Airports have to keep the grass beside runways and taxiways short. They also have to clear the clippings away, because loose grass draws birds and blows onto the pavement. Today a driver does this at night between flights. The airport wants a driverless mower with a grass collector. It mows in those gaps, gathers clippings, leaves and paper, empties itself at a dump place, and stops for anyone in its way. It works in rain on uneven turf, and ground staff hose it down.

The maker is a small special-vehicle workshop building 20 a year. That volume pays for no press dies or moulds, and a few fitters assemble each machine by hand. This is a premium product: safety and availability rank before price.

| Need | Target or limit |
|---|---|
| Parked size | 2.6 m long, 1.25 m wide, 1.6 m high at most |
| Empty mass | 700 kg at most |
| Cutting width | 800 mm or more |
| Cutting height | adjustable from 40 to 120 mm |
| Collector | 200 litres or more; payload 100 kg |
| Speed | 18 km/h travelling, 7 km/h mowing, or more |
| Slope, laden | 15% |
| Uneven ground | all wheels carry load with one front wheel 80 mm lower than the other |
| Turning | swept radius 4 m at most |
| Stop from travel speed, level wet grass (grip 0.3) | within 8 m |
| Blades at rest after a stop | within 3 s |
| Mowing time per charge | 45 min or more |
| Towing when dead | 3 kN pull |
| Detection of people and stopping | performance level d |
| Weather | rain and hosing |

## Design

**What the turf and the load ask for**

I plan with 640 kg empty and 100 kg of grass, so 7.3 kN on four wheels. A 15% slope takes 1.08 kN, and rolling on turf at 5% another 0.36 kN. With a 250 mm tyre radius that is about 360 N m at the driven axle. The other cases are a wheel hitting a hole at three times its standing load, a 3 kN tow, and a full hopper being tipped. The hole case has still to be worked out for hubs, arms and cradle.

Skid steering would save the steering gear but scrub the turf at every turn. I therefore steer the front wheels and drive the rear ones.

**Where the cutter goes**

A deck ahead of the front axle is easy to reach. But the deck is about 810 mm long with its ramp, and the body behind must still hold battery and bin, so the machine would grow to some 3.2 m. The deck goes between the axles, where the 1,420 mm wheelbase leaves 920 mm between the tyres.

One 800 mm blade would fill that gap and leave no room for a chute. Two 466 mm blades sit 450 mm apart across the machine and 160 mm apart along it. Their centres are 478 mm apart, so the blades pass each other, yet seen from ahead they overlap by 16 mm. They cut 916 mm.

**Getting grass over the axle**

The blades turn toward each other and throw the grass aft into a chute. A plain chute to a tail bin would meet the transaxle, whose case reaches 342 mm above the ground. So a fan lifts the grass up a 150 mm bore into a bin above the wheels. I estimate 0.45 m³/s, or 25 m/s in the duct, still to be tested. The fan sits behind a 3 mm mesh, so stones do not reach it. The air leaves downward through the right flank.

**Emptying without help**

A fixed bin with a 45 degree floor would need 944 mm of height over its length, and there are 427 mm. Instead the whole rear body tips 55 degrees about a pivot 290 mm high and 400 mm behind the axle. An actuator first swings the tail door 135 degrees clear. Two bolts that stay locked without current hold the door shut. Contact edges along the seam and the door's sides stop the closing if they are pressed.

**Four wheels down under low arches**

The front liners lie 28.5 mm over the tyres. Six degrees of rocking about a fixed centre pin would lift one tyre 450 × sin 6° = 47 mm, into the liner. I put the pin on a sprung cradle. After about one degree the rising wheel's arm meets a urethane buffer, and the cradle then swings down with the low wheel. The wheels can differ by 900 × sin 6° = 94 mm.

The rear axle hangs on two S355 arms joined by a cross tube, which takes the body's roll in torsion. It can rise only 18 mm.

**Torque and force, axis by axis**

- Traction: 20 N m × 14 × 0.95 = 266 N m continuous and about 450 peak, against 360 on the slope. Climbing is therefore short-time duty.
- Steering: 2.55 kN on the front wheels × a grip of 0.7 × about 0.1 m = 180 N m standing on dry asphalt, against 150 rated and 300 peak.
- Deck lift: 60 kg × 9.81 × 0.25 m = 147 N m, against 580.
- Hopper: 249 kg × 9.81 × about 0.40 m = 980 N m, against 8 kN × 0.144 m = 1,150.
- Door: about 13 kg × 9.81 × 0.38 m = 48 N m, against 1.5 kN × 0.041 m = 62.
- Blades: 4.8 N m each at 3,000 rpm, from motors built into the spindles. A belt drive would need guards and tensioning under the body.

The lift, tip and door actuators have self-locking screws, so they hold without current.

**Stopping without current**

Every stop input opens a two-channel safety relay. It cuts the drives, and an accumulator applies the calipers on all four wheels. Even at 60 bar each 28 mm piston presses with 3.7 kN. Two pads at a friction of 0.35 and a radius of 60 mm then give about 155 N m per wheel. The four give 620 N m, and tyres at a grip of 0.3 can use 540. A spring brake of 4 N m stops each blade: 0.016 kg m² × 314 rad/s ÷ 4 = 1.3 s.

**Making twenty a year**

No piece needs its own die or mould.

- Chassis: sawn S235 tube, with 40 × 60 × 3 rails, and laser-cut plates, welded.
- Body: 1.5 mm DC01 sheet, laser-cut and folded, on 25 mm tube. The arch flares are folded in straight runs, since a pressed curve would need a tool.
- Bin: 304 stainless, because wet grass lies in it.
- Highly loaded axle plates and tubes: S355. The centre pin and the blades are 42CrMo4.
- Hubs and spindle shafts: turned C45. Spindle housings are turned 6061.

Large panels do not fit a tumbler, so their free edges are broken 0.3 mm by hand before coating.

I buy the transaxle, steering gear, dampers, actuators, fan, wheels, castors, battery, motor controllers and sensors. Each would cost more to develop than twenty machines can carry.

**Cables and hoses**

Looms follow both rails through six rubber-edged eyes. Leads to moving parts hang in bows: the front brake hoses start at clips on the buffer posts, and the hopper's cable is clipped on the tail beam, clear of the liner's sweep. The 24 V converter is fed ahead of the contactors, so the computers stay alive after a stop.

**Building and reaching it**

The chassis comes first, then deck lift, electrics, both axles, front body, hopper, deck and wheels. The nose bonnet closes last. Shims at the pivots take up the weldments' error.

Side hatches open on the battery, and the nose bonnet on the power units. The electronics box is reached through the bulkhead with the hopper tipped. The mesh hangs on four wing nuts. Blades are changed from below on ramps.

**Check against the brief**

- Size: met. 2.37 m long over bumper and tail lamps, 1.12 m wide with castors turned outward on both sides, 1.45 m high.
- Mass: not shown. I expect about 640 kg against 700, too close for an estimate; to be summed piece by piece and weighed.
- Cutting width: met, 916 mm.
- Cutting height: met, from 34 mm to just under 134, where the blades are locked off.
- Collector volume: open. It reaches the 200 litres only if the grass lies level; how it heaps is to be tested, and if less fits, the switch and the duct's rim must go higher. There are 310 litres under the mesh, but the level switch stops mowing when grass reaches it, 246 mm above the floor near the front: 0.94 m × 0.90 m × 0.246 m is 208 litres, less 5 for the duct, so 203. In a bin 90 mm lower the switch would stop at 0.94 m × 0.90 m × 0.156 m, only 132 litres. The roof therefore stays level until it is past the fan's motor, and the duct's rim stands 30 mm above the switch, so that no grass falls back.
- Payload: met by calculation, with 1.17 times the tipping torque needed on level ground.
- Speed: met. 212 rpm gives 20 km/h travelling; mowing is set to 8.
- Slope: to be tested, for motor heat and for grip on wet grass. As 360 N m exceeds the continuous 266, the longest climb must first be worked out; if it is too short, the motor must grow.
- Uneven ground: met by calculation. The wheels can differ by 94 mm, and even then the spring pushes with 31 mm × 80 N/mm = 2.5 kN, which is about 1 kN at the axle.
- Turning: met, about 3.6 m at the nose's outer corner.
- Stop: met by calculation. 1.7 m in 0.3 s of delay plus 5.2 m of braking is 6.9 m.
- Blade stop: met by calculation, 1.6 s with the 0.3 s of delay.
- Mowing time: 10.2 kWh × 0.9 ÷ 10.5 kW = 0.87 h, or 52 min, without the drives to the dump place. Whether 45 remain has to be calculated from the airport's distances; to be tested.
- Towing: to be tested. The tail beam sees 3 kN × 158 mm ÷ 4,800 mm³ = 99 MPa in bending, but each of the loop's two screws also pulls with 3 kN × 73 ÷ 20 ÷ 2 = 5.5 kN on its 3 mm lower wall. The wall's bending is not worked out yet; if it yields, the screws need a backing plate inside the beam.
- Performance level d: missed downhill, until the speed limit described below is made. The relay, radars and hopper sensor are rated for it; the whole chain is still to be assessed.
- Weather: to be tested.
- Price: not costed.

I accept these weak spots:

- At one litre of clippings per square metre level grass reaches the switch in about 100 seconds, so dumping will be frequent.
- Over the high tail the lidar sees the ground only from about 5.3 m behind the machine. Nearer than that, the tail radar and cameras watch. But the radar is muted for up to 90 s while the hopper is up; the relay then allows only forward creep, but how someone behind is protected from the tipping hopper stays open and must be settled before release.
- The cut is narrower than the tyres' outer edges, so at least 90 mm of grass stays uncut beside a wall or fence.
- A tyre of the full nominal size, 508 mm across, takes 4 mm from the clearance in the arches. I estimate that only 2 mm is then left in front with a buffer fully pressed; this has to be measured with the bought tyres, and the front arches raised if they touch.
- The collector does not lift stones or bolts.

**Too fast downhill**

Down a 15% slope the machine must keep to 8 km/h, because from 20 it would outrun its radar field and could run into someone. Before release the safety relay must enforce this to performance level d, and already before a crest; how, and from what slope, has to be worked out and tested. The model still lacks this limit.

design.py (build123d, millimetres) builds the pieces and their assembly, and ends with product, the parts list, where each made piece names the folder of its shop programs. Its other words: bodies: what moves as one, the first standing still; joins: how the copies of a body hold; joints: a tree, each at 0 in the pose drawn; stops: copies that meet at the end of a range; loops: pins that close a linkage; couples: gears, screws, belts and cables; followers: pushed along until they touch; rolls: how it runs on the floor; springs: their two ends; cables: drawn only; order: each copy with the way it comes from, and how far; show: about six seconds of the product at work; along: threaded on before the wire is fixed; bends: pressed aside as the other moves; carries: the load of its use; yearly: how many are made in a year; spec: the ratings, loads, sizes and flows of such a product; drives: what moves each axis; tools: tool points with their payload. Part 1 of 7:

FILE: design.py
"""Driverless airfield mower with grass collector.

Sizes are in the vehicle's own axes: x to the tail, y to its right, z up, from the ground under the rear axle.
HEADING parks it in the assembly with the tail toward -y.
Body panels and frame plates are drawn in vehicle position; round and repeated pieces about their own axes.
"""
import math
from functools import cache

from build123d import *


UP, DOWN, FORE, AFT, LEFT, RIGHT = (0, 0, 1), (0, 0, -1), (-1, 0, 0), (1, 0, 0), (0, -1, 0), (0, 1, 0)
HEADING = Rot(Z=-90)
SIDES = (-1, 1)  # left, right; the right side mirrors the left

# Wheels
WHEELBASE, TRACK, TYRE_R = 1420, 900, 250
FRONT_X, AXLE_Z = -WHEELBASE, TYRE_R
TYRE_HALF, TREAD_DEPTH, TREAD_PITCHES = 102, 7, 24
RIM_R, BEAD_R, WELL_R, RIM_HALF, RIM_T = 140, 127, 112, 88, 3
STUD_PCD, PILOT_D = 101.6, 60  # 4 x 4 inch utility-vehicle wheel fixing
WHEEL_DISC_T, NUT_SEAT, NUT_SEAT_Z, NUT_SEAT_D, NUT_CONE = 4, 6, 1.5, 14, 60  # each stud hole is pressed up into a sprung boss with a cone seat

# Body
HALF, SKIN, BEND_R, GAP = 510, 1.5, 2, 3
INNER = HALF - SKIN
WELD_GAP = 0.3  # where a square-cut edge meets a slanted panel
EDGE_BREAK = 0.3  # free edges of the outer panels, too large to tumble, are dressed by hand before coating; edges in a seam are melted by the weld, which is ground smooth
KINK_X, TAPER = -1155, 10  # ahead of the kink the flanks close in
ROOF_Z, SILL_Z, TAIL_X, TAIL_Z = 1190, 235, 450, 290
SEAM_X, SEAM_Z = -540, 517  # between front body and hopper
BODY_END, HOPPER_START = SEAM_X - GAP / 2, SEAM_X + GAP / 2
NOSE = [(KINK_X, ROOF_Z), (-1690, 880), (-1815, 715), (-1862, SILL_Z)]
CHIN = (-1790, 195)
HOPPER_ROOF = [(HOPPER_START, ROOF_Z), (100, ROOF_Z), (349, 1130), (388, 1171), (TAIL_X, 1171)]  # level until it is past the fan's motor
FRONT_ARCH = [(-1775, SILL_Z), (-1633, 530), (-1188, 530), (-1083, SILL_Z)]
REAR_ARCH = [(-387, SILL_Z), (-257, 523), (212, 523), (327, 311)]
FLARE_OUT, FLARE_BAND, FLARE_SLOPE = 28, 48, 34
LINER_Y, REAR_LINER_Y, SPLASH_Y = 310, 250, 340  # inner edges of the wheel liners
REAR_LINER_Z = REAR_ARCH[1][1] + 20  # the rear liner lies behind the flare, above the edge of the arch
EDGE, EDGE_IN, SEAM_RECESS = (15, 25), 12, 30  # contact edges inside the skin along the seam, and the room for them
EDGE_L = {"level": 245, "upright": 650, "top": 1010, "door": 750}
SERVICE_Z, HOPPER_SWITCH_AT, EDGE_HOLE_AT = 895, (420, 1000), (440, 520)  # in the bulkhead
HATCH = [(-1067, 722), (-1067, 565), (-965, 378), (-593, 378), (-593, 722)]
HATCH_PIVOT, HATCH_FLANGE, TAB_T, TAB_GAP, HATCH_PIN_L = (-612, 497), 26, 2, 1.8, 6
CATCH_Z, CATCH_PITCH, TETHER_X, TETHER_AT = 640, 36, -912, (238, 697)
CATCH_AXIS, CATCH_PUSH, CATCH_THROW = 9, 3, 12
PEG_X, PEG_D = 15, 3  # the peg beside its neck that clocks a camera, radar or lamp
RADIO_AT = (-775, 365)
BONNET_DOWN, BONNET_OPENING, BONNET_LAP, BONNET_SCREW_OUT, BONNET_SKIRT = 310, (470, 640), 32, 18, 18
COLLAR_H, COLLAR_T, BONNET_RISE, BONNET_BOSS_D, BONNET_SEAL_T = 15, 2, 22, 12, 10
MARKERS, STOP_AT, SIDE_CAMERA_AT = [(-1420, 787), (-770, 787)], (-1378, 945), (-1112, 1088)
HOOD_X, HOOD_Z, HOOD_OUT = (-1140, -1050), 1114, 40
NOSE_CAMERA_Y, NOSE_CAMERA_DOWN, BUMPER_DOWN = 340, 40, 455  # down: along the facet from its upper edge
BUMPER_HALF, BUMPER_STUD_Y, RADAR_DOWN, SONAR_DOWN, SONAR_Y = 380, 300, 160, 340, 260

# Body frame
BODY_TUBE, TUBE_W = (25, 25, 2), 25
POST_Y, TOP_TUBE_Z = INNER - TUBE_W / 2, ROOF_Z - SKIN - TUBE_W / 2
POST_X = (-1080.5, BODY_END - SKIN - TUBE_W / 2)
NOSE_POST_Y, NOSE_BAR_Z = 360, 660
FOOT, FOOT_BOLT_IN = (70, 68, 8), 22
BRACE, BRACE_L, BRACE_FOOT_Z = (40, 15, 2), 215, 300  # the raised deck's castor passes under the seam brace

# Sensor arch
ARCH_X, ARCH_W, ARCH_T = -630, 160, 2
ARCH_TOP = [(HALF, ROOF_Z), (HALF, 1272), (330, 1272), (64, 1356)]
ARCH_UNDER = [(322, ROOF_Z), (40, 1312)]
ANTENNA_Y, BEACON_Y, BEACON_Z, BEACON_D, BEACON_CAP_T = 420, -230, 1324, 80, 5
SENSOR_PLATE, SENSOR_PITCH, LIDAR_PCD = (120, 120, 8), 102, 64
LIDAR_D, LIDAR_TOP = 96, 1448
ARCH_BOLT_Y, ARCH_FOOT_T, ROOF_HOLE = (350, 468), 6, (-678, 410, 30)

# Hopper and tail door
DOOR_HALF, DOOR_Z, DOOR_FLANGE = 480, (320, 1122), 26
DOOR_HINGE, DOOR_HINGE_Y, HINGE_HOLES = (TAIL_X + 7, 1124), 300, (20, 24)
TAIL_LAMP_Y, TAIL_LAMP_Z, LOCK_Y, LOCK_PITCH, LOCK_THROW = 267, 1033, 310, 110, 14
TAIL_FRAME_X = TAIL_X - SKIN - TUBE_W / 2
DOOR_SWING, LEAF_T = 135, 5  # open, the door stands 10 degrees below level behind the tipped hopper, over the heap
DOOR_RIB_Z, DOOR_ACTUATOR_Y, DOOR_BASE, DOOR_ROD = DOOR_HINGE[1] - HINGE_HOLES[1], -234, (-65, 1030), (363, 1073)  # the rod has an arm of 41, and stroke to spare, at both ends of the swing
HINGE_SCREW_Y = [s * DOOR_HINGE_Y + k * HINGE_HOLES[0] for s in SIDES for k in SIDES]
RIVET_NUT_D, RIVET_HEAD_WAY = 7, 11  # the nut is set in the tube; its head lies flush in a hole of the skin
TIP_PIVOT, TIP_ANGLE = (400, 290), 55
BIN_HALF, BIN_Z, BIN_END, BIN_LID_T, MOUTH_W, SEAL_T, DOOR_FRAME_T = 450, (REAR_LINER_Z, 970), 437, 3, 20, 10, 3  # 310 litres under the screen, 203 under the level switch
LID_RIB_X, FILL_AT, REST_T = (-175, 305), (-330, 790), 5
FAN_X, FAN_INLET, FAN_BOLT, FAN_WINDOW = 20, 170, 120, (-205, 995, 275, 1175, 15)
FAN_H, FAN_OUTLET, FAN_MOUTH = 90, (145, 260), (-58, 5, 58, 88)
EXHAUST, EXHAUST_FLARE, VENT_BORDER = (140, 100), 15, 25  # width and height at the fan, degrees by which each wall spreads
SLAT_W, SLAT_ANGLE, SLAT_Z = 30, 35, (28, 47, 66, 85)
FILTER_X, FILTER, FILTER_FLANGE, FILTER_STUDS = 65, (700, 800, 45), (700, 870, 3), (560, 840)
JUNCTION_AT = (360, 485)

# Chassis
RAIL, BEAM, SUBFRAME = (40, 60, 3), (40, 40, 3), (40, 80, 3)
HEADER_AT = (TAIL_X - SKIN - BEAM[0] / 2, HOPPER_ROOF[-1][1] - SKIN - BEAM[1] / 2)
RAIL_Y, RAIL_Z, RAIL_X = 180, 420, (-1805, 400)
RAIL_TOP, RAIL_BOTTOM = RAIL_Z + RAIL[1] / 2, RAIL_Z - RAIL[1] / 2
RAIL_IN, RAIL_OUT = RAIL_Y - RAIL[0] / 2, RAIL_Y + RAIL[0] / 2
NOSE_X, REST_X, LIFT_X, LINK_X, TIP_CROSS_X = -1785, -1475, -1058, -755, -160  # the cross members
OUTRIGGER_X, MOUNT_Y, NOSE_MOUNT_Y, OUTRIGGER_END = (LIFT_X, POST_X[1]), INNER - FOOT[1] + FOOT_BOLT_IN, 330, 28
TAIL_BEAM, TAIL_BEAM_HALF = (345, 290), 495
TOW_Y, TOW_Z, TOW_EAR, TOW_T = (-436, -300), 192, 42, 10
TAIL_RADAR_AT, RADAR_BRACKET_T = (-130, 230), 3
SPLASH_WALL_X, SPLASH_WALL_Z = (-1700, -1150), (410, 528)
EYE_X, EYE_Z, EYE_T, EYE_WINDOW = (-900, -450, -120), 388, 3, (10, -20, 78, 22, 8)
PLATE_T, LUG_T, HEAVY_T = 10, 8, 12
FLANGE_T, SHIM_T, SIDE_PLAY = 1, 2, 0.5  # beside each pivot of deck and hopper: the bush's flange, shims that take up the weldments' error, and play, which the damper eyes have too
PIVOT_GAP = FLANGE_T + SHIM_T + SIDE_PLAY
SUBFRAME_Y, SUBFRAME_Z, SUBFRAME_CROSS_X = RAIL_Y + PLATE_T + PIVOT_GAP, BIN_Z[0] - SUBFRAME[1] / 2, 298
TIP_PLATE_Y, TIP_PIN_L, TIP_WASHER_T = SUBFRAME_Y + (SUBFRAME[0] + PLATE_T) / 2, 40, 2.5
SEAT_T = 3
SHIM_PLATE_T = BIN_Z[0] - SUBFRAME[1] - REST_T - SEAT_T - RAIL_TOP
M5_WAY, M6_WAY, M8_WAY = (2.75, 4.75, 5), (3.3, 6, 5), (4.5, 7.5, 5)  # in a hollow section the head goes through one wall and bears on the other

# Rear swing axle; points are measured from the arm's pivot
ARM_L, ARM_TUBE, ARM_EYE, AXLE_SQ, AXLE_WALL = 300, (30, 40, 4), (44, 39), 50, 4
ARM_CROSS_X, ARM_VENT_D = 100, 4
CLAMP, CLAMP_PITCH, SEAT_H, HANGER_T = (40, 96, HEAVY_T), 66, 55, 6
DAMPER_LOW, DAMPER_HIGH, SWING = (225, 42), (80, 118), (-3.5, 6.5)
DAMPER_PIN_L, DAMPER_WASHER_T = (45, 55), 2.9  # lower and upper shoulder; shims fill each to within 0.1, so the nut seats on the shoulder and leaves the fork open
SPRING_D, SPRING_WIRE, SPRING_SEAT = 54, 10, 28

# Cradle of the front axle. The chassis rests on it; when a rising wheel meets its buffer, a spring swings the cradle down,
# so the axle rocks on about that wheel and the tyre stays out of its arch. Points are measured from the cradle's pivot
CRADLE_L, CRADLE_Y, CRADLE_TUBE, CRADLE_CROSS_X = 300, 110, (30, 40, 3), 80
CRADLE_ARM_Z, CRADLE_RISE = RAIL_BOTTOM - REST_T - CRADLE_TUBE[1] / 2, (ARM_EYE[0] + CRADLE_TUBE[1]) / 2  # the arms lie on top of their eyes
CRADLE_X, CRADLE_Z, CRADLE_IN = FRONT_X - CRADLE_L, CRADLE_ARM_Z - CRADLE_RISE, CRADLE_Y - CRADLE_TUBE[0] / 2
STRUT_HIGH, STRUT_Y, STRUT_LEAN, STRUT_WIRE, STRUT_COILS = (200, 92), 55, 35, 9, 9  # the rear axle's damper with a softer spring, beside the centre pin's way

# Centre pivot and buffers of the front axle; points are measured from the beam's middle
ROCK, CENTRE_BLOCK, CENTRE_HANGER_X, FLAG_L, FLAG_T = 6, (92, 45, 45), 55, 45, 6
ROCK_Z = (AXLE_SQ + CENTRE_BLOCK[2]) / 2
HORN_HALF, HORN_PLAY = 60, 1.5
HORN_STOP = ROCK_Z - CENTRE_BLOCK[2] / 2 / math.cos(math.radians(ROCK)) + (CRADLE_Y + PLATE_T / 2) * math.tan(math.radians(ROCK))
CENTRE_PIN = [(0, -68), (9.98, -68), (9.98, 63, -2), (0, 63)]
BUFFER_X, BUFFER_D, BUFFER_H, BUFFER_STUD, BUFFER_GAP = -200, 40, 20, (8, 10), 3
BUMP_ARM_HALF, BUMP_PLATE = 37, (46, 40, 6)
BUFFER_SEAT_Z = BUMP_ARM_HALF + BUMP_PLATE[2] + BUFFER_GAP + BUFFER_H

# Wheel ends; z runs outward from the hub's inner face
HUB_Y, KINGPIN_Y, KNUCKLE, YOKE_WEB_Y = 409, 370, (45, 45, 89), 320
THRUST_H, KNUCKLE_PLAY = 10, 1  # the weight keeps the play under the knuckle
HUB_FACE, HUB_L, DISC_PCD, DISC, DISC_SHEET = 59, 75, 66, (160, 54, 3.8), 4
INNER_BEARING_Z, OUTER_BEARING_Z, HUB_NUT_Z, REAR_NUT_Z, SPLIT_PIN_Z = 9, 48, 63.25, 60, 82
CONE_SPACER_Z, CONE_SPACER_L, STUB_STEP_Z = 24, 25.25, 41  # the spacer is faced to the hub's own bearings, for 0.05 to 0.1 of end play
CONE_SPACER_STEP = STUB_STEP_Z + 1 - CONE_SPACER_Z
CONE_SPACER = [(12.6, 0, -0.3), (15.5, 0), (15.5, 20), (13.5, 22), (13.5, CONE_SPACER_L), (10.1, CONE_SPACER_L), (10.1, CONE_SPACER_STEP), (12.6, CONE_SPACER_STEP)]  # its ends are the DIN 5418 abutments of 30205 and 30204, which clear the cages
CALIPER_BOLTS, CALIPER_Z = [(-75, -22), (-75, 22)], -26
HUB_OUTSIDE = [(40, 0, -1), (40, HUB_FACE - 10), (65, HUB_FACE - 10, -1), (65, HUB_FACE, -1), (PILOT_D / 2, HUB_FACE), (PILOT_D / 2, HUB_L, -1)]
FRONT_HUB = [*HUB_OUTSIDE, (23.48, HUB_L, -0.5), (23.48, OUTER_BEARING_Z), (21, OUTER_BEARING_Z), (21, 25.25), (25.98, 25.25), (25.98, 0, -0.5)]  # cup seats P7
REAR_HUB = [*HUB_OUTSIDE, (23.48, HUB_L, -0.5), (23.48, REAR_NUT_Z), (12.5, REAR_NUT_Z, -0.5), (12.5, 0, -0.5)]
STUB_ROOT, STUB_PILOT = KINGPIN_Y + KNUCKLE[0] / 2 - HUB_Y, (20, 9)
STUB = [(0, STUB_ROOT - STUB_PILOT[1]), (STUB_PILOT[0] / 2 - 0.03, STUB_ROOT - STUB_PILOT[1], -0.5), (STUB_PILOT[0] / 2 - 0.03, STUB_ROOT), (17.5, STUB_ROOT),
        (17.5, INNER_BEARING_Z, -1), (12.5, INNER_BEARING_Z), (12.5, STUB_STEP_Z, -1), (10, STUB_STEP_Z), (10, 62, -0.5), (8, 62), (8, 87, -1.5), (0, 87)]
HUB_KEY, HUB_KEY_Z = (8, 7, 40), 30
KEYSEAT_R, KEYWAY_R = 8.5, 15.8  # DIN 6885 on a 25 mm shaft

# Steering; points are measured from the middle of the front axle
STEER_ARM, RACK_X, RACK_Z, RACK_END, RACK_FOOT_Y = (110, 29), 100, -18, 165, 50
PINION_X, PINION_R, WORM_AT, WORM_RATIO, LOCK = 121, 10, (167, 52), 18, (-26.8, 32)  # 32 degrees at the inner wheel either way
BALL_W, ROD_END_REACH = 16, 33

# Transaxle
COUNTER_X, MOTOR_X, STAGES = 100, 172, (3.5, 4)
AXLE_BEARING_Y, AXLE_END = 376, 397

# Deck
SPINDLES, DECK_R, DECK_Z, DECK_T, SKIRT_T = [(-622, -225), (-782, 225)], 245, (50, 135), 4, 3
DECK_TOP = DECK_Z[1] + DECK_T
CASTORS, CASTOR_R, CASTOR_Z, CASTOR_TRAIL, CASTOR_SEAT_Z = [(-880, -480), (-410, -480), (-524, 480), (-994, 480)], 52, 94, 30, 170
CASTOR_ARM_T, CASTOR_BOLTS = HEAVY_T, (140, 228)  # one castor can carry the floating deck over a bump
DECK_RIB, DECK_RIB_X, DECK_RIB_TOE, DECK_RIB_TAPER, REAR_LUG_FOOT = (560, 45), (-912, -1000), 8, 120, 48  # the ribs start over the front skirt
DUCT_AT, DUCT_D, SPIGOT_D, SPIGOT_TOP, DUCT_Z, RISER_TOP = (-410, 30), 154, 127, 300, 236, 820
OUTLET_R, SEAT_R, CUFF_CLAMP_Z = 100, 100, DUCT_Z + 13
SPIGOT_AT = (DUCT_AT[0] + 2, DUCT_AT[1])  # the links swing it 2.5 mm to each side of the duct's middle
CHUTE_HALF, CHUTE_SLOPE, BAFFLE_ARC = 67, 50, 48
RAMP, RAMP_OVER = [(1.5, 0), (70, 37), (1.7, DECK_Z[1] - DECK_Z[0])], 150  # from the skirt's lower edge; how far it runs on in front of the right blade

# Deck lift and actuators
LINK_L, LINK_Y, LINK_Z, LINK_DROP, LIFT_STROKE, LEVER_L, LIFT_SHAFT_D = 250, 104, 245, 15, 100, 100, 30
IDLE_Z = LINK_Z + 120  # the idle links lie so much higher than the arms that the parallelogram never goes flat
LINK_ANGLE = math.degrees(math.asin(LINK_DROP / LINK_L))
LINK_SWING = math.degrees(math.asin(LIFT_STROKE / 2 / LINK_L))
LINK_REACH = LINK_L * math.cos(math.radians(LINK_ANGLE))
LIFT_SHAFT_HALF, LUG_Y = LINK_Y + 8, LINK_Y + PLATE_T + PIVOT_GAP
LIFT_BASE, LIFT_ROD = (-790, 345), (LIFT_X + LEVER_L * LINK_DROP / LINK_L, LINK_Z + LEVER_L * LINK_REACH / LINK_L)
TIP_BASE, TIP_ROD = (-112, 420), (258, 430)
LIFT_ACTUATOR, TIP_ACTUATOR, DOOR_ACTUATOR = (240, 50), (355, 200), (405, 250)  # closed length, stroke

# Blade spindle; z runs up from the deck's top
SPINDLE_PCD, CAP_PCD, CAP_Z, CAP_TOP, GLAND_Z = 147, 120, 100, 120, 82
BRAKE_PCD, BRAKE_H, BRAKE_KEY, BRAKE_KEY_Z, BRAKE_KEYSEAT_R, SHAFT_TOP = 72, 36, (5, 5, 14), CAP_TOP + 12, 4.5, CAP_TOP + 22
LOW_BEARING_Z, TOP_BEARING_Z, STACK_Z, BLADE_Z, PRELOAD_GAP = -20, 95, (27, 67), -66, 1
SPINDLE_HOUSING = [(22, -35, -0.5), (35, -35, -1), (35, 0), (82, 0, -1), (82, 12, -1), (65, 12), (65, CAP_Z, -0.5), (55, CAP_Z, -1), (55, STACK_Z[0]), (52, STACK_Z[0]), (52, 12), (25.99, 12, -1), (25.99, LOW_BEARING_Z), (22, LOW_BEARING_Z)]
SPINDLE_CAP = [(0, CAP_TOP - 5), (20, CAP_TOP - 5), (20, TOP_BEARING_Z + 14 + PRELOAD_GAP), (23.51, TOP_BEARING_Z + 14 + PRELOAD_GAP), (23.51, TOP_BEARING_Z, -0.5), (54.98, TOP_BEARING_Z, -1), (54.98, CAP_Z), (65, CAP_Z, -0.5), (65, CAP_TOP, -2), (0, CAP_TOP)]
SPINDLE_SHAFT = [(0, -62), (12.505, -62, -1), (12.505, LOW_BEARING_Z + 15), (15.5, LOW_BEARING_Z + 15, -0.3), (15.5, 20), (17, 20, -0.3), (17, STACK_Z[0], -0.3), (15, STACK_Z[0]), (15, 72, -1), (13, 72), (13, TOP_BEARING_Z, -0.3), (10.005, TOP_BEARING_Z), (10.005, TOP_BEARING_Z + 14, -1), (7.49, TOP_BEARING_Z + 14), (7.49, SHAFT_TOP, -1), (0, SHAFT_TOP)]  # bearing seats k5
BEARING_SPACER = [(12.55, 0), (16.5, 0), (16.5, 3), (12.55, 3)]
HOLDER_TOP = LOW_BEARING_Z - BEARING_SPACER[-1][1]
BLADE_HOLDER = [(12.52, BLADE_Z, -0.5), (38, BLADE_Z, -1), (38, BLADE_Z + 12, -1), (21, BLADE_Z + 12), (21, HOLDER_TOP, -0.5), (12.52, HOLDER_TOP, -0.5)]
BLADE, BLADE_EDGE, BLADE_BEVEL, BLADE_PITCH, BLADE_KEY, BLADE_KEY_Z = (466, 56, 4), 90, 25, 58, (8, 7, 20), -49
BLADE_WASHER = (10.5, 28, 4)  # DIN 6340; it spans the holder's bore

# P-clips of the front brake hoses
HOSE_CLIP_D = 6  # diameter of the cable, pipe or hose that it holds
HOSE_CLIP_W = 12  # width of the steel band
HOSE_CLIP_T = 0.8  # thickness of the band
HOSE_CLIP_LINER = 1.5  # thickness of the rubber under the band
HOSE_CLIP_BEND = 1.5  # inner radius of the upper leg's bend
HOSE_CLIP_HOLE = 5.3  # screw hole
HOSE_CLIP_HX = 11.5  # from the bundle's axis to the screw
HOSE_CLIP_END = 17.5  # from the bundle's axis to the legs' end
HOSE_CLIP_RUN = 4.0  # straight rubber on the lower leg
HOSE_CLIP_ARC = 275  # how far the rubber goes round the loop
HOSE_CLIP_WIDE = 14.4  # width over the rubber
HOSE_D, HOSE_Z, HOSE_CLIP_H = HOSE_CLIP_D, 360, HOSE_CLIP_D / 2 + HOSE_CLIP_LINER + HOSE_CLIP_T

# P-clip that holds the hopper's cable inside the arc that the left liner's edge sweeps
TAIL_CLIP_D = 10  # diameter of the cable, pipe or hose that it holds
TAIL_CLIP_W = 12  # width of the steel band
TAIL_CLIP_T = 0.8  # thickness of the band
TAIL_CLIP_LINER = 1.5  # thickness of the rubber under the band
TAIL_CLIP_BEND = 1.5  # inner radius of the upper leg's bend
TAIL_CLIP_HOLE = 5.3  # screw hole
TAIL_CLIP_HX = 13.0  # from the bundle's axis to the screw
TAIL_CLIP_END = 19.0  # from the bundle's axis to the legs' end
TAIL_CLIP_RUN = 5.34  # straight rubber on the lower leg
TAIL_CLIP_ARC = 285  # how far the rubber goes round the loop
TAIL_CLIP_WIDE = 14.4  # width over the rubber
TAIL_CLIP_AT, TAIL_CLIP_H = (356, -335), TAIL_CLIP_D / 2 + TAIL_CLIP_LINER + TAIL_CLIP_T
CLIP_LEGS_T, CLIP_WASHER = 1.8, (5.3, 10, 1)

# Battery and electrics
TRAY_X, TRAY_HALF, TRAY_T = (-1036, -594), 436, 2
BATTERY_X, BATTERY, BATTERY_BOLTS = -815, (370, 780, 235), (290, 810)
BRIDGE_Y, BRIDGE_W, BRIDGE_Z, BRIDGE_T, MOUNT_PITCH, MOUNT_H = 205, 90, 715, 3, (340, 460), 20
BRIDGE_HALF, GUSSET_L, GUSSET_Y = BATTERY[0] / 2 + 25, 52, 190
PANEL_X, PANEL_Y, PANEL_TOP, PANEL_T = (-1022, -872), -432, 685, 3
ISOLATOR_X, KEY_X, SWITCH_Z, ISOLATOR_PITCH = -975, -905, 630, 56
FUSES_AT = (-942, 530)
BOX, BOX_T, BOX_Z, CARRIER = (400, 600, 130), 2, BRIDGE_Z + MOUNT_H, (380, 570, 6)
LID_SCREW_X, LID_SCREW_Z, LID_SEAL_T, LID_PLAY = 130, 118, 5, 2
STRIP, STRIP_Z, STRIP_SCREWS, SOCKET_PITCH = (520, 56), 62, (540, 40), 30
SIDE_STRIP, SIDE_STRIP_X, SIDE_STRIP_SCREWS = (150, 30), -85, (170, 24)
POWER_X, POWER_HALF, POWER_T, POWER_BOLT_X = (-1740, -1135), 198, 8, (-1570, -1155)
POWER_Z, CARRIER_Z = RAIL_TOP + POWER_T, BOX_Z + BOX_T + CARRIER[2]
EAR, EAR_T = 7, 3  # screw centres beyond a unit's case, and the thickness of its foot
POWER_UNITS = {  # length, width, height; places on the power plate
    "Main fuse": ((50, 70, 40), [(-1215, -115)]),
    "Contactor": ((50, 70, 40), [(-1215, 45), (-1215, 135)]),
    "Distribution block": ((60, 220, 40), [(-1325, 80)]),
    "Brake pump": ((100, 130, 70), [(-1345, -125)]),
    "Traction controller": ((140, 200, 70), [(-1470, 95)]),
    "Converter": ((100, 150, 45), [(-1490, -110)]),
    "Motor controller": ((120, 100, 50), [(-1660, -120), (-1660, 0), (-1660, 120)]),
}
BOX_UNITS = {  # the same in the electronics box
    "Computer": ((130, 180, 60), [(-725, -110)]),
    "Router": ((90, 100, 35), [(-725, 60)]),
    "Ethernet switch": ((90, 80, 35), [(-725, 165)]),
    "Safety relay": ((100, 90, 60), [(-880, -200)]),
    "Inertial unit": ((40, 40, 25), [(-890, -110)]),
    "Actuator driver": ((80, 70, 30), [(-890, 170)]),
}
BOARD, BOARD_AT, STANDOFF_H = (100, 140, 1.6), (-890, 20), 10
BOARD_FIXINGS = [(45 * s, y) for s in SIDES for y in (-65, 0, 65)]
BOARD_PLUGS = [(-40, -40), (-40, 25), (40, -50), (40, -17), (40, 17), (40, 50)]  # supply and CAN, lamps and sensors, safety relay, computer, inertial unit, actuator driver


# ---------------------------------------------------------------- sketch and placing helpers
def place(x, y, z, up=UP, along=None):
    """A place with its z axis along up, and its x axis as near to along as can be."""
    up = Vector(up).normalized()
    along = Vector(along or (AFT if abs(up.X) < 0.9 else RIGHT))
    return Plane((x, y, z), along - up * along.dot(up), up).location


def point(spot, *local):
    return tuple(round(v, 2) for v in (spot * Pos(*local)).position)


def way(spot, *local):
    return tuple(round(v, 5) for v in (spot * Pos(*local)).position - spot.position)


def parked(vector):
    """A point or direction of the vehicle, in the assembly's axes."""
    return tuple(round(v, 5) + 0 for v in (HEADING * Pos(*vector)).position)


def ring(pcd, count=4, start=0):
    return [(pcd / 2 * math.cos(a), pcd / 2 * math.sin(a)) for a in (math.radians(start + 360 * k / count) for k in range(count))]


def grid(length, width):
    return [(a * length / 2, b * width / 2) for a in SIDES for b in SIDES]


def rectangle(x0, y0, x1, y1, r=0):
    return [(x0, y0, r), (x1, y0, r), (x1, y1, r), (x0, y1, r)]


def mirrored(points):
    """A half outline that runs toward the middle, continued by its mirror image."""
    return [*points, *((-p[0], *p[1:]) for p in reversed(points))]


def at_height(a, b, z):
    return (a[0] + (b[0] - a[0]) * (z - a[1]) / (b[1] - a[1]), z)


def beside(points, d):
    """The polyline moved d to its left, with mitred corners."""
    corners = [Vector(p) for p in points]
    normals = [Vector(UP).cross((b - a).normalized()) for a, b in zip(corners, corners[1:])]
    normals = [normals[0], *normals, normals[-1]]
    return [tuple(p + (a + b) * (d / (1 + a.dot(b))))[:2] for p, a, b in zip(corners, normals, normals[1:])]


def bent(points, t=SKIN, r=BEND_R):
    """The section of a sheet of thickness t that lies to the left of a polyline, bent with the inside radius r."""
    corners = [Vector(p) for p in points]
    left = [(b - a).cross(c - b).Z > 0 for a, b, c in zip(corners, corners[1:], corners[2:])]
    near = zip(points, [0, *(r + t * turn for turn in left), 0])
    far = zip(beside(points, t), [0, *(r + t * (not turn) for turn in left), 0])
    return [(*p, radius) for p, radius in [*near, *reversed(list(far))]]


def outline(points, holes=(), plane=Plane.XY):
    """A polygon; a third number rounds that corner, or chamfers it if negative. Holes are (x, y, diameter)."""
    with BuildSketch(plane) as sketch:
        Polygon(*[p[:2] for p in points], align=None)
        for x, y, size in (p for p in points if len(p) > 2 and p[2]):
            corner = sketch.vertices().sort_by_distance((x, y, 0))[0]
            fillet(corner, size) if size > 0 else chamfer(corner, -size)
        for x, y, d in holes:
            with Locations((x, y)):
                Circle(d / 2, mode=Mode.SUBTRACT)
    return sketch.sketch


def section(points):
    """The half section (radius, z) of a round piece."""
    return outline(points, plane=Plane.XZ)


def annulus(outer, inner=0, plane=Plane.XY):
    with BuildSketch(plane) as sketch:
        Circle(outer / 2)
        if inner:
            Circle(inner / 2, mode=Mode.SUBTRACT)
    return sketch.sketch


def hexagon(flats, plane=Plane.XY):
    with BuildSketch(plane) as sketch:
        RegularPolygon(flats / 2, 6, major_radius=False)
    return sketch.sketch


def box_section(width, height, wall):
    """Hollow section about the x axis."""
    with BuildSketch(Plane.YZ) as sketch:
        RectangleRounded(width, height, 1.5 * wall)
        RectangleRounded(width - 2 * wall, height - 2 * wall, 0.5 * wall, mode=Mode.SUBTRACT)
    return sketch.sketch


def tangents(circles):
    """The straight runs of a band laid anticlockwise round circles (x, y, radius)."""
    runs = []
    for (x, y, r), (u, v, s) in zip(circles, [*circles[1:], circles[0]]):
        a = math.atan2(v - y, u - x) - math.acos((r - s) / math.hypot(u - x, v - y))
        runs.append(((x + r * math.cos(a), y + r * math.sin(a)), (u + s * math.cos(a), v + s * math.sin(a))))
    return runs


def band(circles, holes=(), plane=Plane.XY):
    """The face inside that band."""
    runs = tangents(circles)
    with BuildSketch(plane) as sketch:
        with BuildLine():
            for (a, b), (c, _) in zip(runs, [*runs[1:], runs[0]]):
                Line(a, b)
                TangentArc(b, c, tangent=Vector(b) - Vector(a))
        make_face()
        for x, y, d in holes:
            with Locations((x, y)):
                Circle(d / 2, mode=Mode.SUBTRACT)
    return sketch.sketch


def across(y, x=0, z=0):
    """A sketch plane square to y, extruding toward +y."""
    return Plane((x, y, z), AFT, RIGHT)


def flange(a, b, z, angle, length, ends=(2, 2, 0, 0), t=SKIN, r=BEND_R, wider=0):
    """A flange on the edge a-b of a sheet whose underside is at z and which lies to the left of that edge.
    A positive angle folds up. ends: how far it starts from a and from b, and how far its tip then spreads at each.
    wider: how far the leg reaches past its bend at both ends, to close a corner."""
    a, b = Vector(*a, z), Vector(*b, z)
    width = (a - b).length - ends[0] - ends[1]
    axis = Axis((0, 0, t + r), AFT) if angle > 0 else Axis((0, 0, -r), FORE)
    leg = Plane(Face.make_rect(1, 1).rotate(axis, abs(angle)).location)
    with BuildPart() as part:
        revolve(outline(rectangle(0, 0, width, t), plane=Plane.XZ), axis, abs(angle))
        extrude(outline([(-wider, 0), (width + wider, 0), (width + wider + ends[2], length), (-wider - ends[3], length)], plane=leg), t)
    return place(*(b + (a - b).normalized() * ends[1]), UP, a - b) * part.part


def cut_edges(panel):
    """The sharp edges along a panel's outline and windows, on both of its faces."""
    normals = {}
    for face in panel.faces():
        for edge in face.edges():
            normals.setdefault(edge, []).append(face.normal_at(edge @ 0.5))
    return ShapeList(edge for edge, n in normals.items() if edge.length > 2 * SKIRT_T and not edge.is_closed and n[0].dot(n[-1]) < 0.9)


def half_width(x):
    return HALF - max(KINK_X - x, 0) * math.tan(math.radians(TAPER))


def plan(out):
    """The left flank's line from tail to nose, seen from above and moved outward."""
    return beside([(TAIL_X, -HALF), (KINK_X, -HALF), (-2000, -half_width(-2000))], out)


def on_flank(x, z, side=-1):
    lean = math.radians(TAPER) * (x < KINK_X)
    return place(x, side * half_width(x), z, (-math.sin(lean), side * math.cos(lean), 0))


def on_nose(facet, down, y):
    """A place on a facet of the nose, z outward and x down the slope."""
    a, b = (Vector(x, y, z) for x, z in NOSE[facet:facet + 2])
    slope = (b - a).normalized()
    return place(*(a + slope * down), Vector(RIGHT).cross(slope), slope)


def aimed(start, end, y=0):
    """A place at start (x, z) with its z axis toward end and its y axis across the vehicle."""
    dx, dz = end[0] - start[0], end[1] - start[1]
    return Pos(start[0], y, start[1]) * Rot(Y=math.degrees(math.atan2(dx, dz)))


def ears(size):
    """Screw places of an electrical unit: four on a wide one, else two."""
    length, width, _ = size
    return grid(length + 2 * EAR, width - 20) if width > 100 else [(s * (length / 2 + EAR), 0) for s in SIDES]


def unit_screws(units):
    return [(x + u, y + v) for size, places in units.values() for x, y in places for u, v in ears(size)]


def exhaust_half(y, inside=0):
    """Half the exhaust duct's width so far from its inlet, on a line that lies inside its walls' outer faces."""
    flare = math.radians(EXHAUST_FLARE)
    return EXHAUST[0] / 2 + y * math.tan(flare) - inside / math.cos(flare)


def damper_length(angle):
    return (Vector(DAMPER_LOW).rotate(Axis.Z, -angle) - Vector(DAMPER_HIGH)).length


def strut_angle(length):
    """The angle at the cradle's pivot between the eyes of its damper."""
    low, high = math.hypot(*STRUT_LOW), math.hypot(*STRUT_HIGH)
    return math.degrees(math.acos((low ** 2 + high ** 2 - length ** 2) / (2 * low * high)))


def castor_place(k):
    """On the deck's top under a castor's stem, x toward the spindle."""
    (x, y), (u, v) = CASTORS[k], SPINDLES[k // 2]
    return place(x, y, DECK_TOP, UP, (u - x, v - y, 0))


NOSE_CAMERAS = [on_nose(1, NOSE_CAMERA_DOWN, s * NOSE_CAMERA_Y) for s in SIDES]
COVERS = BONNET, SERVICE_COVER = on_nose(0, BONNET_DOWN, 0), place(BODY_END, 0, SERVICE_Z, AFT, DOWN)
BONNET_SCREWS = [(a * (BONNET_OPENING[0] / 2 + BONNET_SCREW_OUT), b * (BONNET_OPENING[1] / 2 + BONNET_SCREW_OUT)) for a in (-1, 0, 1) for b in (-1, 0, 1) if a or b]
RADAR, BUMPER = on_nose(2, RADAR_DOWN, 0), on_nose(2, BUMPER_DOWN, 0)
SONARS = [on_nose(2, SONAR_DOWN, s * SONAR_Y) for s in SIDES]
BUMPER_STUDS = [on_nose(2, BUMPER_DOWN, s * BUMPER_STUD_Y) for s in SIDES]
DECK_CIRCLES = [(*SPINDLES[0], DECK_R), (*DUCT_AT, OUTLET_R), (*SPINDLES[1], DECK_R)]
TIE_ROD_L = math.hypot(STEER_ARM[0] - RACK_X, KINGPIN_Y - STEER_ARM[1] - RACK_END)
DAMPER_L = damper_length(0)
STRUT_LOW = tuple(Vector(STRUT_HIGH) - Vector(0, DAMPER_L).rotate(Axis.Z, -STRUT_LEAN))[:2]
DROOP = round(strut_angle(damper_length(SWING[1])) - strut_angle(DAMPER_L), 2)  # the cradle's swing, until its damper is fully out
POST_L = TOP_TUBE_Z - TUBE_W / 2 - RAIL_TOP - FOOT[2]
EXHAUST_Y = FAN_OUTLET[1] + SEAL_T - 3 + SKIN  # the foam frame is squeezed by 3
EXHAUST_PLACE, EXHAUST_L = Pos(FAN_X + FAN_OUTLET[0], EXHAUST_Y, BIN_Z[1] + BIN_LID_T), HALF - EXHAUST_Y
VENT, VENT_HALF = EXHAUST_PLACE * place(0, EXHAUST_L, EXHAUST[1] / 2, RIGHT), round(exhaust_half(EXHAUST_L))
VENT_SCREWS = [(a * VENT_HALF, b * (EXHAUST[1] / 2 + 15)) for a in (-1, 0, 1) for b in SIDES]
ON_END = (Align.CENTER, Align.CENTER, Align.MIN)


# ---------------------------------------------------------------- front body
def make_left_flank(dressed=True):
    with BuildPart() as part:
        extrude(outline(bent(plan(0)[::-1])), ROOF_Z + 10)
        extrude(outline([(BODY_END, SILL_Z), (BODY_END, ROOF_Z), *NOSE, CHIN, *FRONT_ARCH], plane=Plane.XZ), 2 * HALF, mode=Mode.INTERSECT)
        extrude(outline([(*p, 8) for p in HATCH], plane=Plane.XZ), 2 * HALF, mode=Mode.SUBTRACT)
        for (x, z), d in [(MARKERS[0], 12.5), (MARKERS[1], 12.5), (SIDE_CAMERA_AT, 12.5), (STOP_AT, 16.3)]:
            with Locations(on_flank(x, z)):
                Hole(d / 2, 5)
        with Locations(*[on_flank(*p) * Pos(PEG_X, 0) for p in (*MARKERS, SIDE_CAMERA_AT)]):
            Hole(PEG_D / 2 + 0.1, 5)
        if dressed:  # hatch opening, seam, sill and chin
            edges = cut_edges(part.part).filter_by_position(Axis.Z, 0, ROOF_Z - SKIN)
            chamfer(edges.filter_by_position(Axis.X, FRONT_ARCH[3][0], HOPPER_START) + edges.filter_by_position(Axis.X, NOSE[-1][0], CHIN[0]).filter_by_position(Axis.Z, 0, SILL_Z), EDGE_BREAK)
    return part.part


def make_quarter_panel(dressed=True):
    """The fixed panel between the seam and the rear wheel arch, under the hopper."""
    high = SEAM_Z - GAP / 2
    with BuildPart() as part:
        extrude(outline([(HOPPER_START, SILL_Z), REAR_ARCH[0], at_height(*REAR_ARCH[:2], high), (HOPPER_START, high)], plane=Plane.XZ), SKIN / 2, both=True)
        if dressed:
            chamfer(cut_edges(part.part), EDGE_BREAK)
    return part.part


def make_right_flank(dressed=True):
    return mirror(make_left_flank(dressed), Plane.XZ)


def nose_seam(toward):
    """Roof and nose meet in an open corner weld that is ground flush; each stops short, so that the inner edges touch."""
    back = SKIN * math.tan(math.radians(abs(turn_at(*NOSE[:3])) / 2))
    return tuple(Vector(NOSE[1]) + (Vector(toward) - Vector(NOSE[1])).normalized() * back)[:2]


def between_flanks():
    _, kink, tip = plan(-SKIN - WELD_GAP / 2)
    edge = [(TAIL_X, -INNER), (kink[0] + 2, -INNER), tip]
    return outline([*edge, *((x, -y) for x, y in reversed(edge))])


def round_opening(out, plane=Plane.XY, corner=8):
    """The edge of the bonnet's opening, moved outward."""
    x, y = (size / 2 + out for size in BONNET_OPENING)
    return outline(rectangle(-x, -y, x, y, corner), plane=plane)


def make_roof(dressed=True):
    with BuildPart() as part:
        extrude(outline(bent([(BODY_END, ROOF_Z), NOSE[0], nose_seam(NOSE[0])]), plane=Plane.XZ), HALF, both=True)
        extrude(between_flanks(), ROOF_Z + 10, mode=Mode.INTERSECT)
        with Locations(*[(ARCH_X, s * y, ROOF_Z) for s in SIDES for y in ARCH_BOLT_Y]):
            Hole(M6_WAY[0], 5)
        with Locations(*[(ROOF_HOLE[0], s * ROOF_HOLE[1], ROOF_Z) for s in SIDES]):
            Hole(ROOF_HOLE[2] / 2, 5)
        with Locations((*RADIO_AT, ROOF_Z)):
            Hole(8.15, 5)
        extrude(round_opening(0, Plane(BONNET)), 5, both=True, mode=Mode.SUBTRACT)
        if dressed:  # seam and bonnet opening
            reach = BONNET_OPENING[1] / 2 + SKIN
            chamfer(cut_edges(part.part).filter_by_position(Axis.Y, -reach, reach).filter_by_position(Axis.Z, NOSE[1][1] + SKIN, ROOF_Z + SKIN), EDGE_BREAK)
    return part.part

def make_bonnet(dressed=True):
    """A lid whose skirt laps the collar. One in the nose gives the way to main fuse, controllers and brake fluid;
    the other, on the bulkhead, to the electronics box when the hopper is tipped."""
    back = SKIN + BEND_R
    x, y = (size / 2 + BONNET_LAP - back for size in BONNET_OPENING)
    corners = [p[:2] for p in rectangle(-x, -y, x, y)]
    with BuildPart() as part:
        extrude(outline(corners, [(*p, 6.6) for p in BONNET_SCREWS]), SKIN)
        for a, b in zip(corners, [*corners[1:], corners[0]]):
            add(flange(a, b, 0, -90, BONNET_SKIRT - back, (1, 1, 0, 0)))
        if dressed:  # the skirt's rim
            chamfer(cut_edges(part.part).group_by(Axis.Z)[0], EDGE_BREAK)
    return part.part


def make_bonnet_collar():
    """Half of the upstand round an opening; it is seal-welded all round and leads the rain past."""
    x, y = (size / 2 + COLLAR_T for size in BONNET_OPENING)
    with BuildPart() as part:
        extrude(outline(bent([(0, -y), (x, -y), (x, y), (0, y)], COLLAR_T)), COLLAR_H)
    return part.part


def make_bonnet_boss():
    """Stands outside the collar, so that no screw goes through the skin; it stops the lid when the foam is squeezed by 3."""
    with BuildPart() as part:
        Cylinder(BONNET_BOSS_D / 2, BONNET_RISE, align=ON_END)
        with Locations((0, 0, BONNET_RISE)):
            Hole(3, 13)
    return part.part


def make_bonnet_seal():
    """Closed-cell EPDM foam, into which the collar's edge presses."""
    with BuildPart() as part:
        extrude(round_opening(9), BONNET_SEAL_T)
        extrude(round_opening(-7), BONNET_SEAL_T, mode=Mode.SUBTRACT)
    return part.part


def make_nose(dressed=True):
    with BuildPart() as part:
        extrude(outline(bent([nose_seam(NOSE[2]), *NOSE[2:]]), plane=Plane.XZ), HALF, both=True)
        extrude(between_flanks(), ROOF_Z + 10, mode=Mode.INTERSECT)
        with Locations(*NOSE_CAMERAS, *BUMPER_STUDS):
            Hole(6.25, 5)
        with Locations(RADAR, *SONARS):
            Hole(8.15, 5)
        with Locations(*[spot * Pos(PEG_X, 0) for spot in (*NOSE_CAMERAS, RADAR)]):
            Hole(PEG_D / 2 + 0.1, 5)
        if dressed:  # lower edge
            chamfer(cut_edges(part.part).sort_by(Axis.Z)[:2], EDGE_BREAK)
    return part.part


def make_bulkhead():
    with BuildPart() as part:
        extrude(outline(rectangle(-INNER, RAIL_TOP + FOOT[2], INNER, ROOF_Z - SKIN), plane=Plane.YZ.offset(BODY_END)), -SKIN)
        extrude(round_opening(0, Plane(SERVICE_COVER)), -SKIN, mode=Mode.SUBTRACT)
        for spot, d in ((HOPPER_SWITCH_AT, 16.3), (EDGE_HOLE_AT, ROOF_HOLE[2])):
            with Locations(place(BODY_END, *spot, AFT)):
                Hole(d / 2, 5)
    return part.part


def make_left_liner(dressed=True):
    """Lines the front wheel arch and closes the flare."""
    arch = [(FRONT_ARCH[0][0] + WELD_GAP, SILL_Z), (FRONT_ARCH[1][0] + WELD_GAP, FRONT_ARCH[1][1]), *((x - WELD_GAP, z) for x, z in FRONT_ARCH[2:])]
    edge, (run, rise, _) = plan(FLARE_OUT), Vector(arch[1]) - Vector(arch[0])
    leg = Plane((arch[0][0], 0, SILL_Z), (run, 0, rise), (-rise, 0, run))
    with BuildPart() as part:
        extrude(outline(bent(arch[::-1]), plane=Plane.XZ), 2 * HALF)
        extrude(outline([*edge, (edge[-1][0], -LINER_Y), (TAIL_X, -LINER_Y)]), ROOF_Z, mode=Mode.INTERSECT)
        extrude(outline(rectangle(-5, -NOSE_MOUNT_Y - OUTRIGGER_END - 5, 40, 0), plane=leg), 5, both=True, mode=Mode.SUBTRACT)  # passes the nose outrigger as the body is lowered
        if dressed:  # inner edge with its notch, both feet, and the lip of the rear leg
            edges = cut_edges(part.part)
            feet = edges.filter_by_position(Axis.Z, 0, SILL_Z + SKIN).filter_by_position(Axis.Y, -HALF, -KINGPIN_Y)
            chamfer(edges.filter_by_position(Axis.Y, -KINGPIN_Y, 0) + feet + edges.sort_by(Axis.Y)[:2], EDGE_BREAK)
    return part.part


def make_right_liner(dressed=True):
    return mirror(make_left_liner(dressed), Plane.XZ)


def make_splash_plate(dressed=True):
    """Closes the front leg of the rear wheel arch."""
    with BuildPart() as part:
        extrude(outline(bent([at_height(*REAR_ARCH[:2], SEAM_Z - GAP / 2), REAR_ARCH[0]]), plane=Plane.XZ), (HALF + FLARE_OUT - SPLASH_Y) / 2, both=True)
        if dressed:
            chamfer(cut_edges(part.part), EDGE_BREAK)
    return part.part


# ---------------------------------------------------------------- wheel arch flares, drawn on the flank: z stands off it
def bevel(a, b, turn_a=0, turn_b=0, slope=FLARE_SLOPE):
    """The slope from a flare's face down to the flank, mitred for the angles by which the edge turns at its ends."""
    sin, cos = math.sin(math.radians(slope)), math.cos(math.radians(slope))
    length = (FLARE_OUT - SKIN - BEND_R * (1 - cos)) / sin
    spread = [length * cos * math.tan(math.radians(turn / 2)) for turn in (turn_a, turn_b)]
    return flange(a, b, FLARE_OUT - SKIN, -slope, length, (1 + 1.5 * (turn_a < 0), 1 + 1.5 * (turn_b < 0), *spread))


def turn_at(a, b, c):
    return (Vector(b) - Vector(a)).get_angle(Vector(c) - Vector(b))


def flare_face(points):
    return outline(points, plane=Plane.XY.offset(FLARE_OUT - SKIN))


def on_taper(x):
    """How far from the kink, along the tapered flare's face, the station x lies."""
    lean = math.radians(TAPER)
    return (x - KINK_X + (FLARE_OUT - SKIN / 2) * math.sin(lean)) / math.cos(lean)


FRONT_EDGE = [(on_taper(x), z) for x, z in [(NOSE[-1][0] - 4, SILL_Z), *FRONT_ARCH]]
FRONT_BAND = beside(FRONT_EDGE, FLARE_BAND)
REAR_EDGE = [*REAR_ARCH, (TAIL_X - SKIN - BEND_R, REAR_ARCH[-1][1])]
REAR_BAND = beside(REAR_EDGE, FLARE_BAND)
MITRE = (FLARE_OUT - SKIN) * math.tan(math.radians(TAPER / 2))  # how far both faces run past the kink
KINK_Z = FRONT_ARCH[2][1] + (SILL_Z - FRONT_ARCH[2][1]) * (KINK_X - 2 * MITRE - FRONT_ARCH[2][0]) / (FRONT_ARCH[3][0] - FRONT_ARCH[2][0])


def make_left_nose_flare():
    edge, top = FRONT_EDGE, FRONT_BAND
    low = [at_height(edge[k], top[k], SILL_Z + BEND_R + SKIN) for k in (0, 1)]
    with BuildPart() as part:
        extrude(flare_face([*low, top[1], top[0]]), SKIN)
        add(bevel(top[1], top[0], -turn_at(*top[:3]), -40))
        add(flange(*low, FLARE_OUT - SKIN, -90, FLARE_OUT - SKIN - BEND_R, (0, 8, 0, 0)))  # closes the underside
    return part.part


def make_left_front_flare():
    edge, top = FRONT_EDGE, FRONT_BAND
    end = (MITRE, top[2][1])
    with BuildPart() as part:
        extrude(flare_face([*edge[1:4], (MITRE, KINK_Z), end, top[2], top[1]]), SKIN)
        add(bevel(end, top[2], turn_at(*top[2:]) - 10, turn_at(*top[1:4])))
        add(bevel(top[2], top[1], turn_at(*top[1:4]), -turn_at(*top[:3])))
    return part.part


def make_left_front_leg():
    start, rim = KINK_X - MITRE, beside(FRONT_ARCH[2:], FLARE_BAND)
    top, foot = at_height(*rim, FRONT_BAND[2][1]), at_height(*rim, SILL_Z)
    with BuildPart() as part:
        extrude(flare_face([(start, KINK_Z), FRONT_ARCH[3], foot, top, (start, top[1])]), SKIN)
        add(bevel(foot, top, 2 * (90 - turn_at(*FRONT_ARCH[1:])), turn_at(*FRONT_ARCH[1:])))
    return part.part


def make_left_rear_leg():
    high, lean = SEAM_Z - GAP / 2, 90 - turn_at(*REAR_ARCH[:3])
    top, foot = at_height(*REAR_BAND[:2], high), at_height(*REAR_BAND[:2], SILL_Z)
    with BuildPart() as part:
        extrude(flare_face([foot, REAR_ARCH[0], at_height(*REAR_ARCH[:2], high), top]), SKIN)
        add(bevel(top, foot, -2 * lean, 2 * lean))
    return part.part


def make_left_rear_flare(dressed=True):
    edge, top, low = REAR_EDGE, REAR_BAND, SEAM_Z + GAP / 2
    start = at_height(*top[:2], low)
    with BuildPart() as part:
        extrude(flare_face([start, at_height(*edge[:2], low), *edge[1:4], *top[3:0:-1]]), SKIN)
        add(bevel(top[3], top[2], -turn_at(*top[2:]), turn_at(*top[1:4])))
        add(bevel(top[2], top[1], turn_at(*top[1:4]), turn_at(*top[:3])))
        add(bevel(top[1], start, turn_at(*top[:3]), 2 * (90 - turn_at(*top[:3]))))
        if dressed:  # the lip over the tyre
            chamfer(cut_edges(part.part).filter_by_position(Axis.Z, FLARE_OUT - SKIN - EDGE_BREAK, FLARE_OUT + EDGE_BREAK), EDGE_BREAK)
    return part.part


def make_left_tail_flare():
    edge, top = REAR_EDGE, REAR_BAND
    with BuildPart() as part:
        extrude(flare_face([edge[3], edge[4], top[4], top[3]]), SKIN)
        add(bevel(top[4], top[3], 0, -turn_at(*top[2:])))
        add(bevel(edge[3], edge[4], -50, 0, 56))
        add(flange(edge[4], top[4], FLARE_OUT - SKIN, -90, FLARE_OUT - SKIN - BEND_R, (2, 2, 14, 34)))
    return part.part


def make_right_nose_flare():
    return mirror(make_left_nose_flare(), Plane.XZ)


def make_right_front_flare():
    return mirror(make_left_front_flare(), Plane.XZ)


def make_right_front_leg():
    return mirror(make_left_front_leg(), Plane.XZ)


def make_right_rear_leg():
    return mirror(make_left_rear_leg(), Plane.XZ)


def make_right_rear_flare(dressed=True):
    return mirror(make_left_rear_flare(dressed), Plane.XZ)


def make_right_tail_flare():
    return mirror(make_left_tail_flare(), Plane.XZ)


# ---------------------------------------------------------------- hatches and camera hoods
def make_left_hatch(dressed=True):
    """Drawn on the flank. A push on its front edge trips the latch, which throws it out; the flanges take the pivot screws and the tether."""
    x0, x1, z0, z1 = HATCH[0][0] + GAP, HATCH[3][0] - GAP, HATCH[2][1] + GAP, HATCH[0][1] - GAP
    slant, back = beside(HATCH[1:3], GAP), SKIN + BEND_R
    knee = (x0, slant[0][1] + (x0 - slant[0][0]) * (slant[1][1] - slant[0][1]) / (slant[1][0] - slant[0][0]))
    corners = [at_height(*slant, z0 + back), (x1, z0 + back), (x1, z1 - back), (x0, z1 - back), (*knee, 6)]
    with BuildPart() as part:
        extrude(outline(corners), -SKIN)
        add(flange(*corners[:2], -SKIN, -90, HATCH_FLANGE - back, (6, 4, 0, 0)))
        add(flange(*corners[2:4], -SKIN, -90, HATCH_FLANGE - back, (4, 6, 0, 0)))
        extrude(annulus(6.2, 0, across(0, HATCH_PIVOT[0], HATCH_PIVOT[1] - HALF)), ROOF_Z, mode=Mode.SUBTRACT)
        extrude(annulus(5, 0, across(CATCH_Z, TETHER_X, HATCH_PIVOT[1] - HALF)), ROOF_Z, mode=Mode.SUBTRACT)
        if dressed:
            chamfer(cut_edges(part.part).filter_by(lambda edge: edge.length > HATCH_FLANGE), EDGE_BREAK)
    return part.part


def make_right_hatch(dressed=True):
    return mirror(make_left_hatch(dressed), Plane.XZ)


def make_hatch_tab():
    """An angle on the flank's inner face, drawn about the pivot."""
    flank = HATCH_PIVOT[1] - INNER
    with BuildPart() as part:
        extrude(outline(bent([(flank, 24), (flank, 0), (12, 0)], TAB_T), plane=Plane.YZ), 18, both=True)
        with Locations((0, 0, TAB_T)):
            Hole(3.1)
    return part.part


def make_camera_hood():
    half = (HOOD_X[1] - HOOD_X[0]) / 2
    with BuildPart() as part:
        extrude(outline(bent([(-half, -14), (10 - half, 0), (half - 10, 0), (half, -14)])), HOOD_OUT)
    return part.part


# ---------------------------------------------------------------- body frame
def make_body_post():
    with BuildPart() as part:
        extrude(box_section(*BODY_TUBE), POST_L)
    return part.part


def make_catch_post():
    with BuildPart() as part:
        extrude(box_section(*BODY_TUBE), POST_L)
        with Locations(*[(CATCH_Z - RAIL_TOP - FOOT[2] + s * CATCH_PITCH / 2, 0, TUBE_W / 2) for s in SIDES]):
            Hole(1.4, 4)
    return part.part


def make_cross_tube():
    with BuildPart() as part:
        extrude(box_section(*BODY_TUBE), INNER, both=True)
    return part.part


def make_roof_rail():
    with BuildPart() as part:
        extrude(box_section(*BODY_TUBE), POST_X[1] - POST_X[0] - TUBE_W)
    return part.part


def make_sensor_hoop():
    with BuildPart() as part:
        extrude(box_section(*BODY_TUBE), INNER - TUBE_W, both=True)
        with Locations(*[place(s * y, 0, -TUBE_W / 2, DOWN) for s in SIDES for y in ARCH_BOLT_Y]):
            CounterBoreHole(*M6_WAY)
    return part.part


NOSE_BAR_HALF = half_width(NOSE_X) - SKIN / math.cos(math.radians(TAPER))


def make_nose_bar():
    spread = TUBE_W * math.tan(math.radians(TAPER))
    with BuildPart() as part:
        extrude(box_section(*BODY_TUBE), HALF, both=True)
        extrude(outline(mirrored([(NOSE_BAR_HALF + spread, -TUBE_W), (NOSE_BAR_HALF - spread, TUBE_W)])), TUBE_W, both=True, mode=Mode.INTERSECT)
    return part.part


def make_nose_post():
    with BuildPart() as part:
        extrude(box_section(*BODY_TUBE), NOSE_BAR_Z - TUBE_W / 2 - RAIL_TOP - FOOT[2])
    return part.part


def make_seam_brace():
    """Stands behind the seam, under the body's foot."""
    with BuildPart() as part:
        extrude(box_section(*BRACE), RAIL_TOP - BRACE_FOOT_Z)
    return part.part


def make_quarter_brace():
    """Lies along the quarter panel's top."""
    with BuildPart() as part:
        extrude(box_section(*BRACE), BRACE_L)
    return part.part


def make_body_foot():
    with BuildPart() as part:
        extrude(outline(rectangle(-FOOT[0] / 2, -FOOT_BOLT_IN, FOOT[0] / 2, FOOT[1] - FOOT_BOLT_IN - 0.5, 2), [(0, 0, 8)]), FOOT[2])
    return part.part


# ---------------------------------------------------------------- sensor arch, drawn about its middle plane
def make_arch_top():
    with BuildPart() as part:
        extrude(outline(bent(mirrored(ARCH_TOP), ARCH_T), plane=Plane.YZ), ARCH_W / 2 - ARCH_T, both=True)
        with Locations(*[(0, s * ANTENNA_Y, ARCH_TOP[1][1]) for s in SIDES]):
            Hole(8.15, 5)
        with Locations((0, 0, ARCH_TOP[-1][1])):
            Hole(42, 5)  # clears the lidar's screws and lead
            with Locations(*grid(SENSOR_PITCH, SENSOR_PITCH)):
                Hole(3.2, 5)
        with Locations(place(0, BEACON_Y, BEACON_FOOT, (0, -math.sin(ARCH_SLOPE), math.cos(ARCH_SLOPE)))):
            Hole(15, 5)
    return part.part


ARCH_SLOPE = math.atan2(ARCH_TOP[3][1] - ARCH_TOP[2][1], ARCH_TOP[2][0] - ARCH_TOP[3][0])
BEACON_FOOT = ARCH_TOP[2][1] + (ARCH_TOP[2][0] + BEACON_Y) * math.tan(ARCH_SLOPE)


def make_arch_soffit():
    with BuildPart() as part:
        extrude(outline(bent(mirrored(ARCH_UNDER)[::-1], ARCH_T), plane=Plane.YZ), ARCH_W / 2 - ARCH_T, both=True)
    return part.part


def make_arch_cheek():
    top = [(*p, (BEND_R + ARCH_T) * (p[1] > ROOF_Z)) for p in mirrored(ARCH_TOP)]
    with BuildPart() as part:
        extrude(outline([*top, *mirrored(ARCH_UNDER)[::-1]], plane=Plane.YZ), ARCH_T / 2, both=True)
    return part.part


def make_arch_foot():
    """Drawn about the antenna; the window lets the cables and a spanner through."""
    half = ARCH_W / 2 - ARCH_T
    with BuildPart() as part:
        extrude(outline(rectangle(-half, ARCH_UNDER[0][0] + 8 - ANTENNA_Y, half, HALF - ARCH_T - ANTENNA_Y), [(0, y - ANTENNA_Y, 6) for y in ARCH_BOLT_Y]), ARCH_FOOT_T)
        extrude(outline(rectangle(10 - half, -40, half - 10, 28, 10)), ARCH_FOOT_T, mode=Mode.SUBTRACT)
    return part.part


def make_beacon_stand():
    with BuildPart() as part:
        extrude(annulus(BEACON_D, BEACON_D - 4), BEACON_Z - BEACON_FOOT, both=True)
        split(bisect_by=Plane((0, 0, 0), AFT, (0, -math.sin(ARCH_SLOPE), math.cos(ARCH_SLOPE))))
    return part.part


def make_beacon_cap():
    with BuildPart() as part:
        extrude(annulus(BEACON_D, 13), BEACON_CAP_T)
    return part.part


def make_sensor_plate():
    length, width, t = SENSOR_PLATE
    with BuildPart() as part:
        extrude(outline(rectangle(-length / 2, -width / 2, length / 2, width / 2, 8), [(0, 0, 24)]), t)
        with Locations(*grid(SENSOR_PITCH, SENSOR_PITCH), *ring(LIDAR_PCD)):
            Hole(2.75)
    return part.part


# ---------------------------------------------------------------- hopper
WHEEL_HOUSE = [at_height(*REAR_ARCH[2:], REAR_LINER_Z), at_height(*REAR_ARCH[:2], REAR_LINER_Z)]
REAR_LINER_END = HALF + FLARE_OUT - SKIN
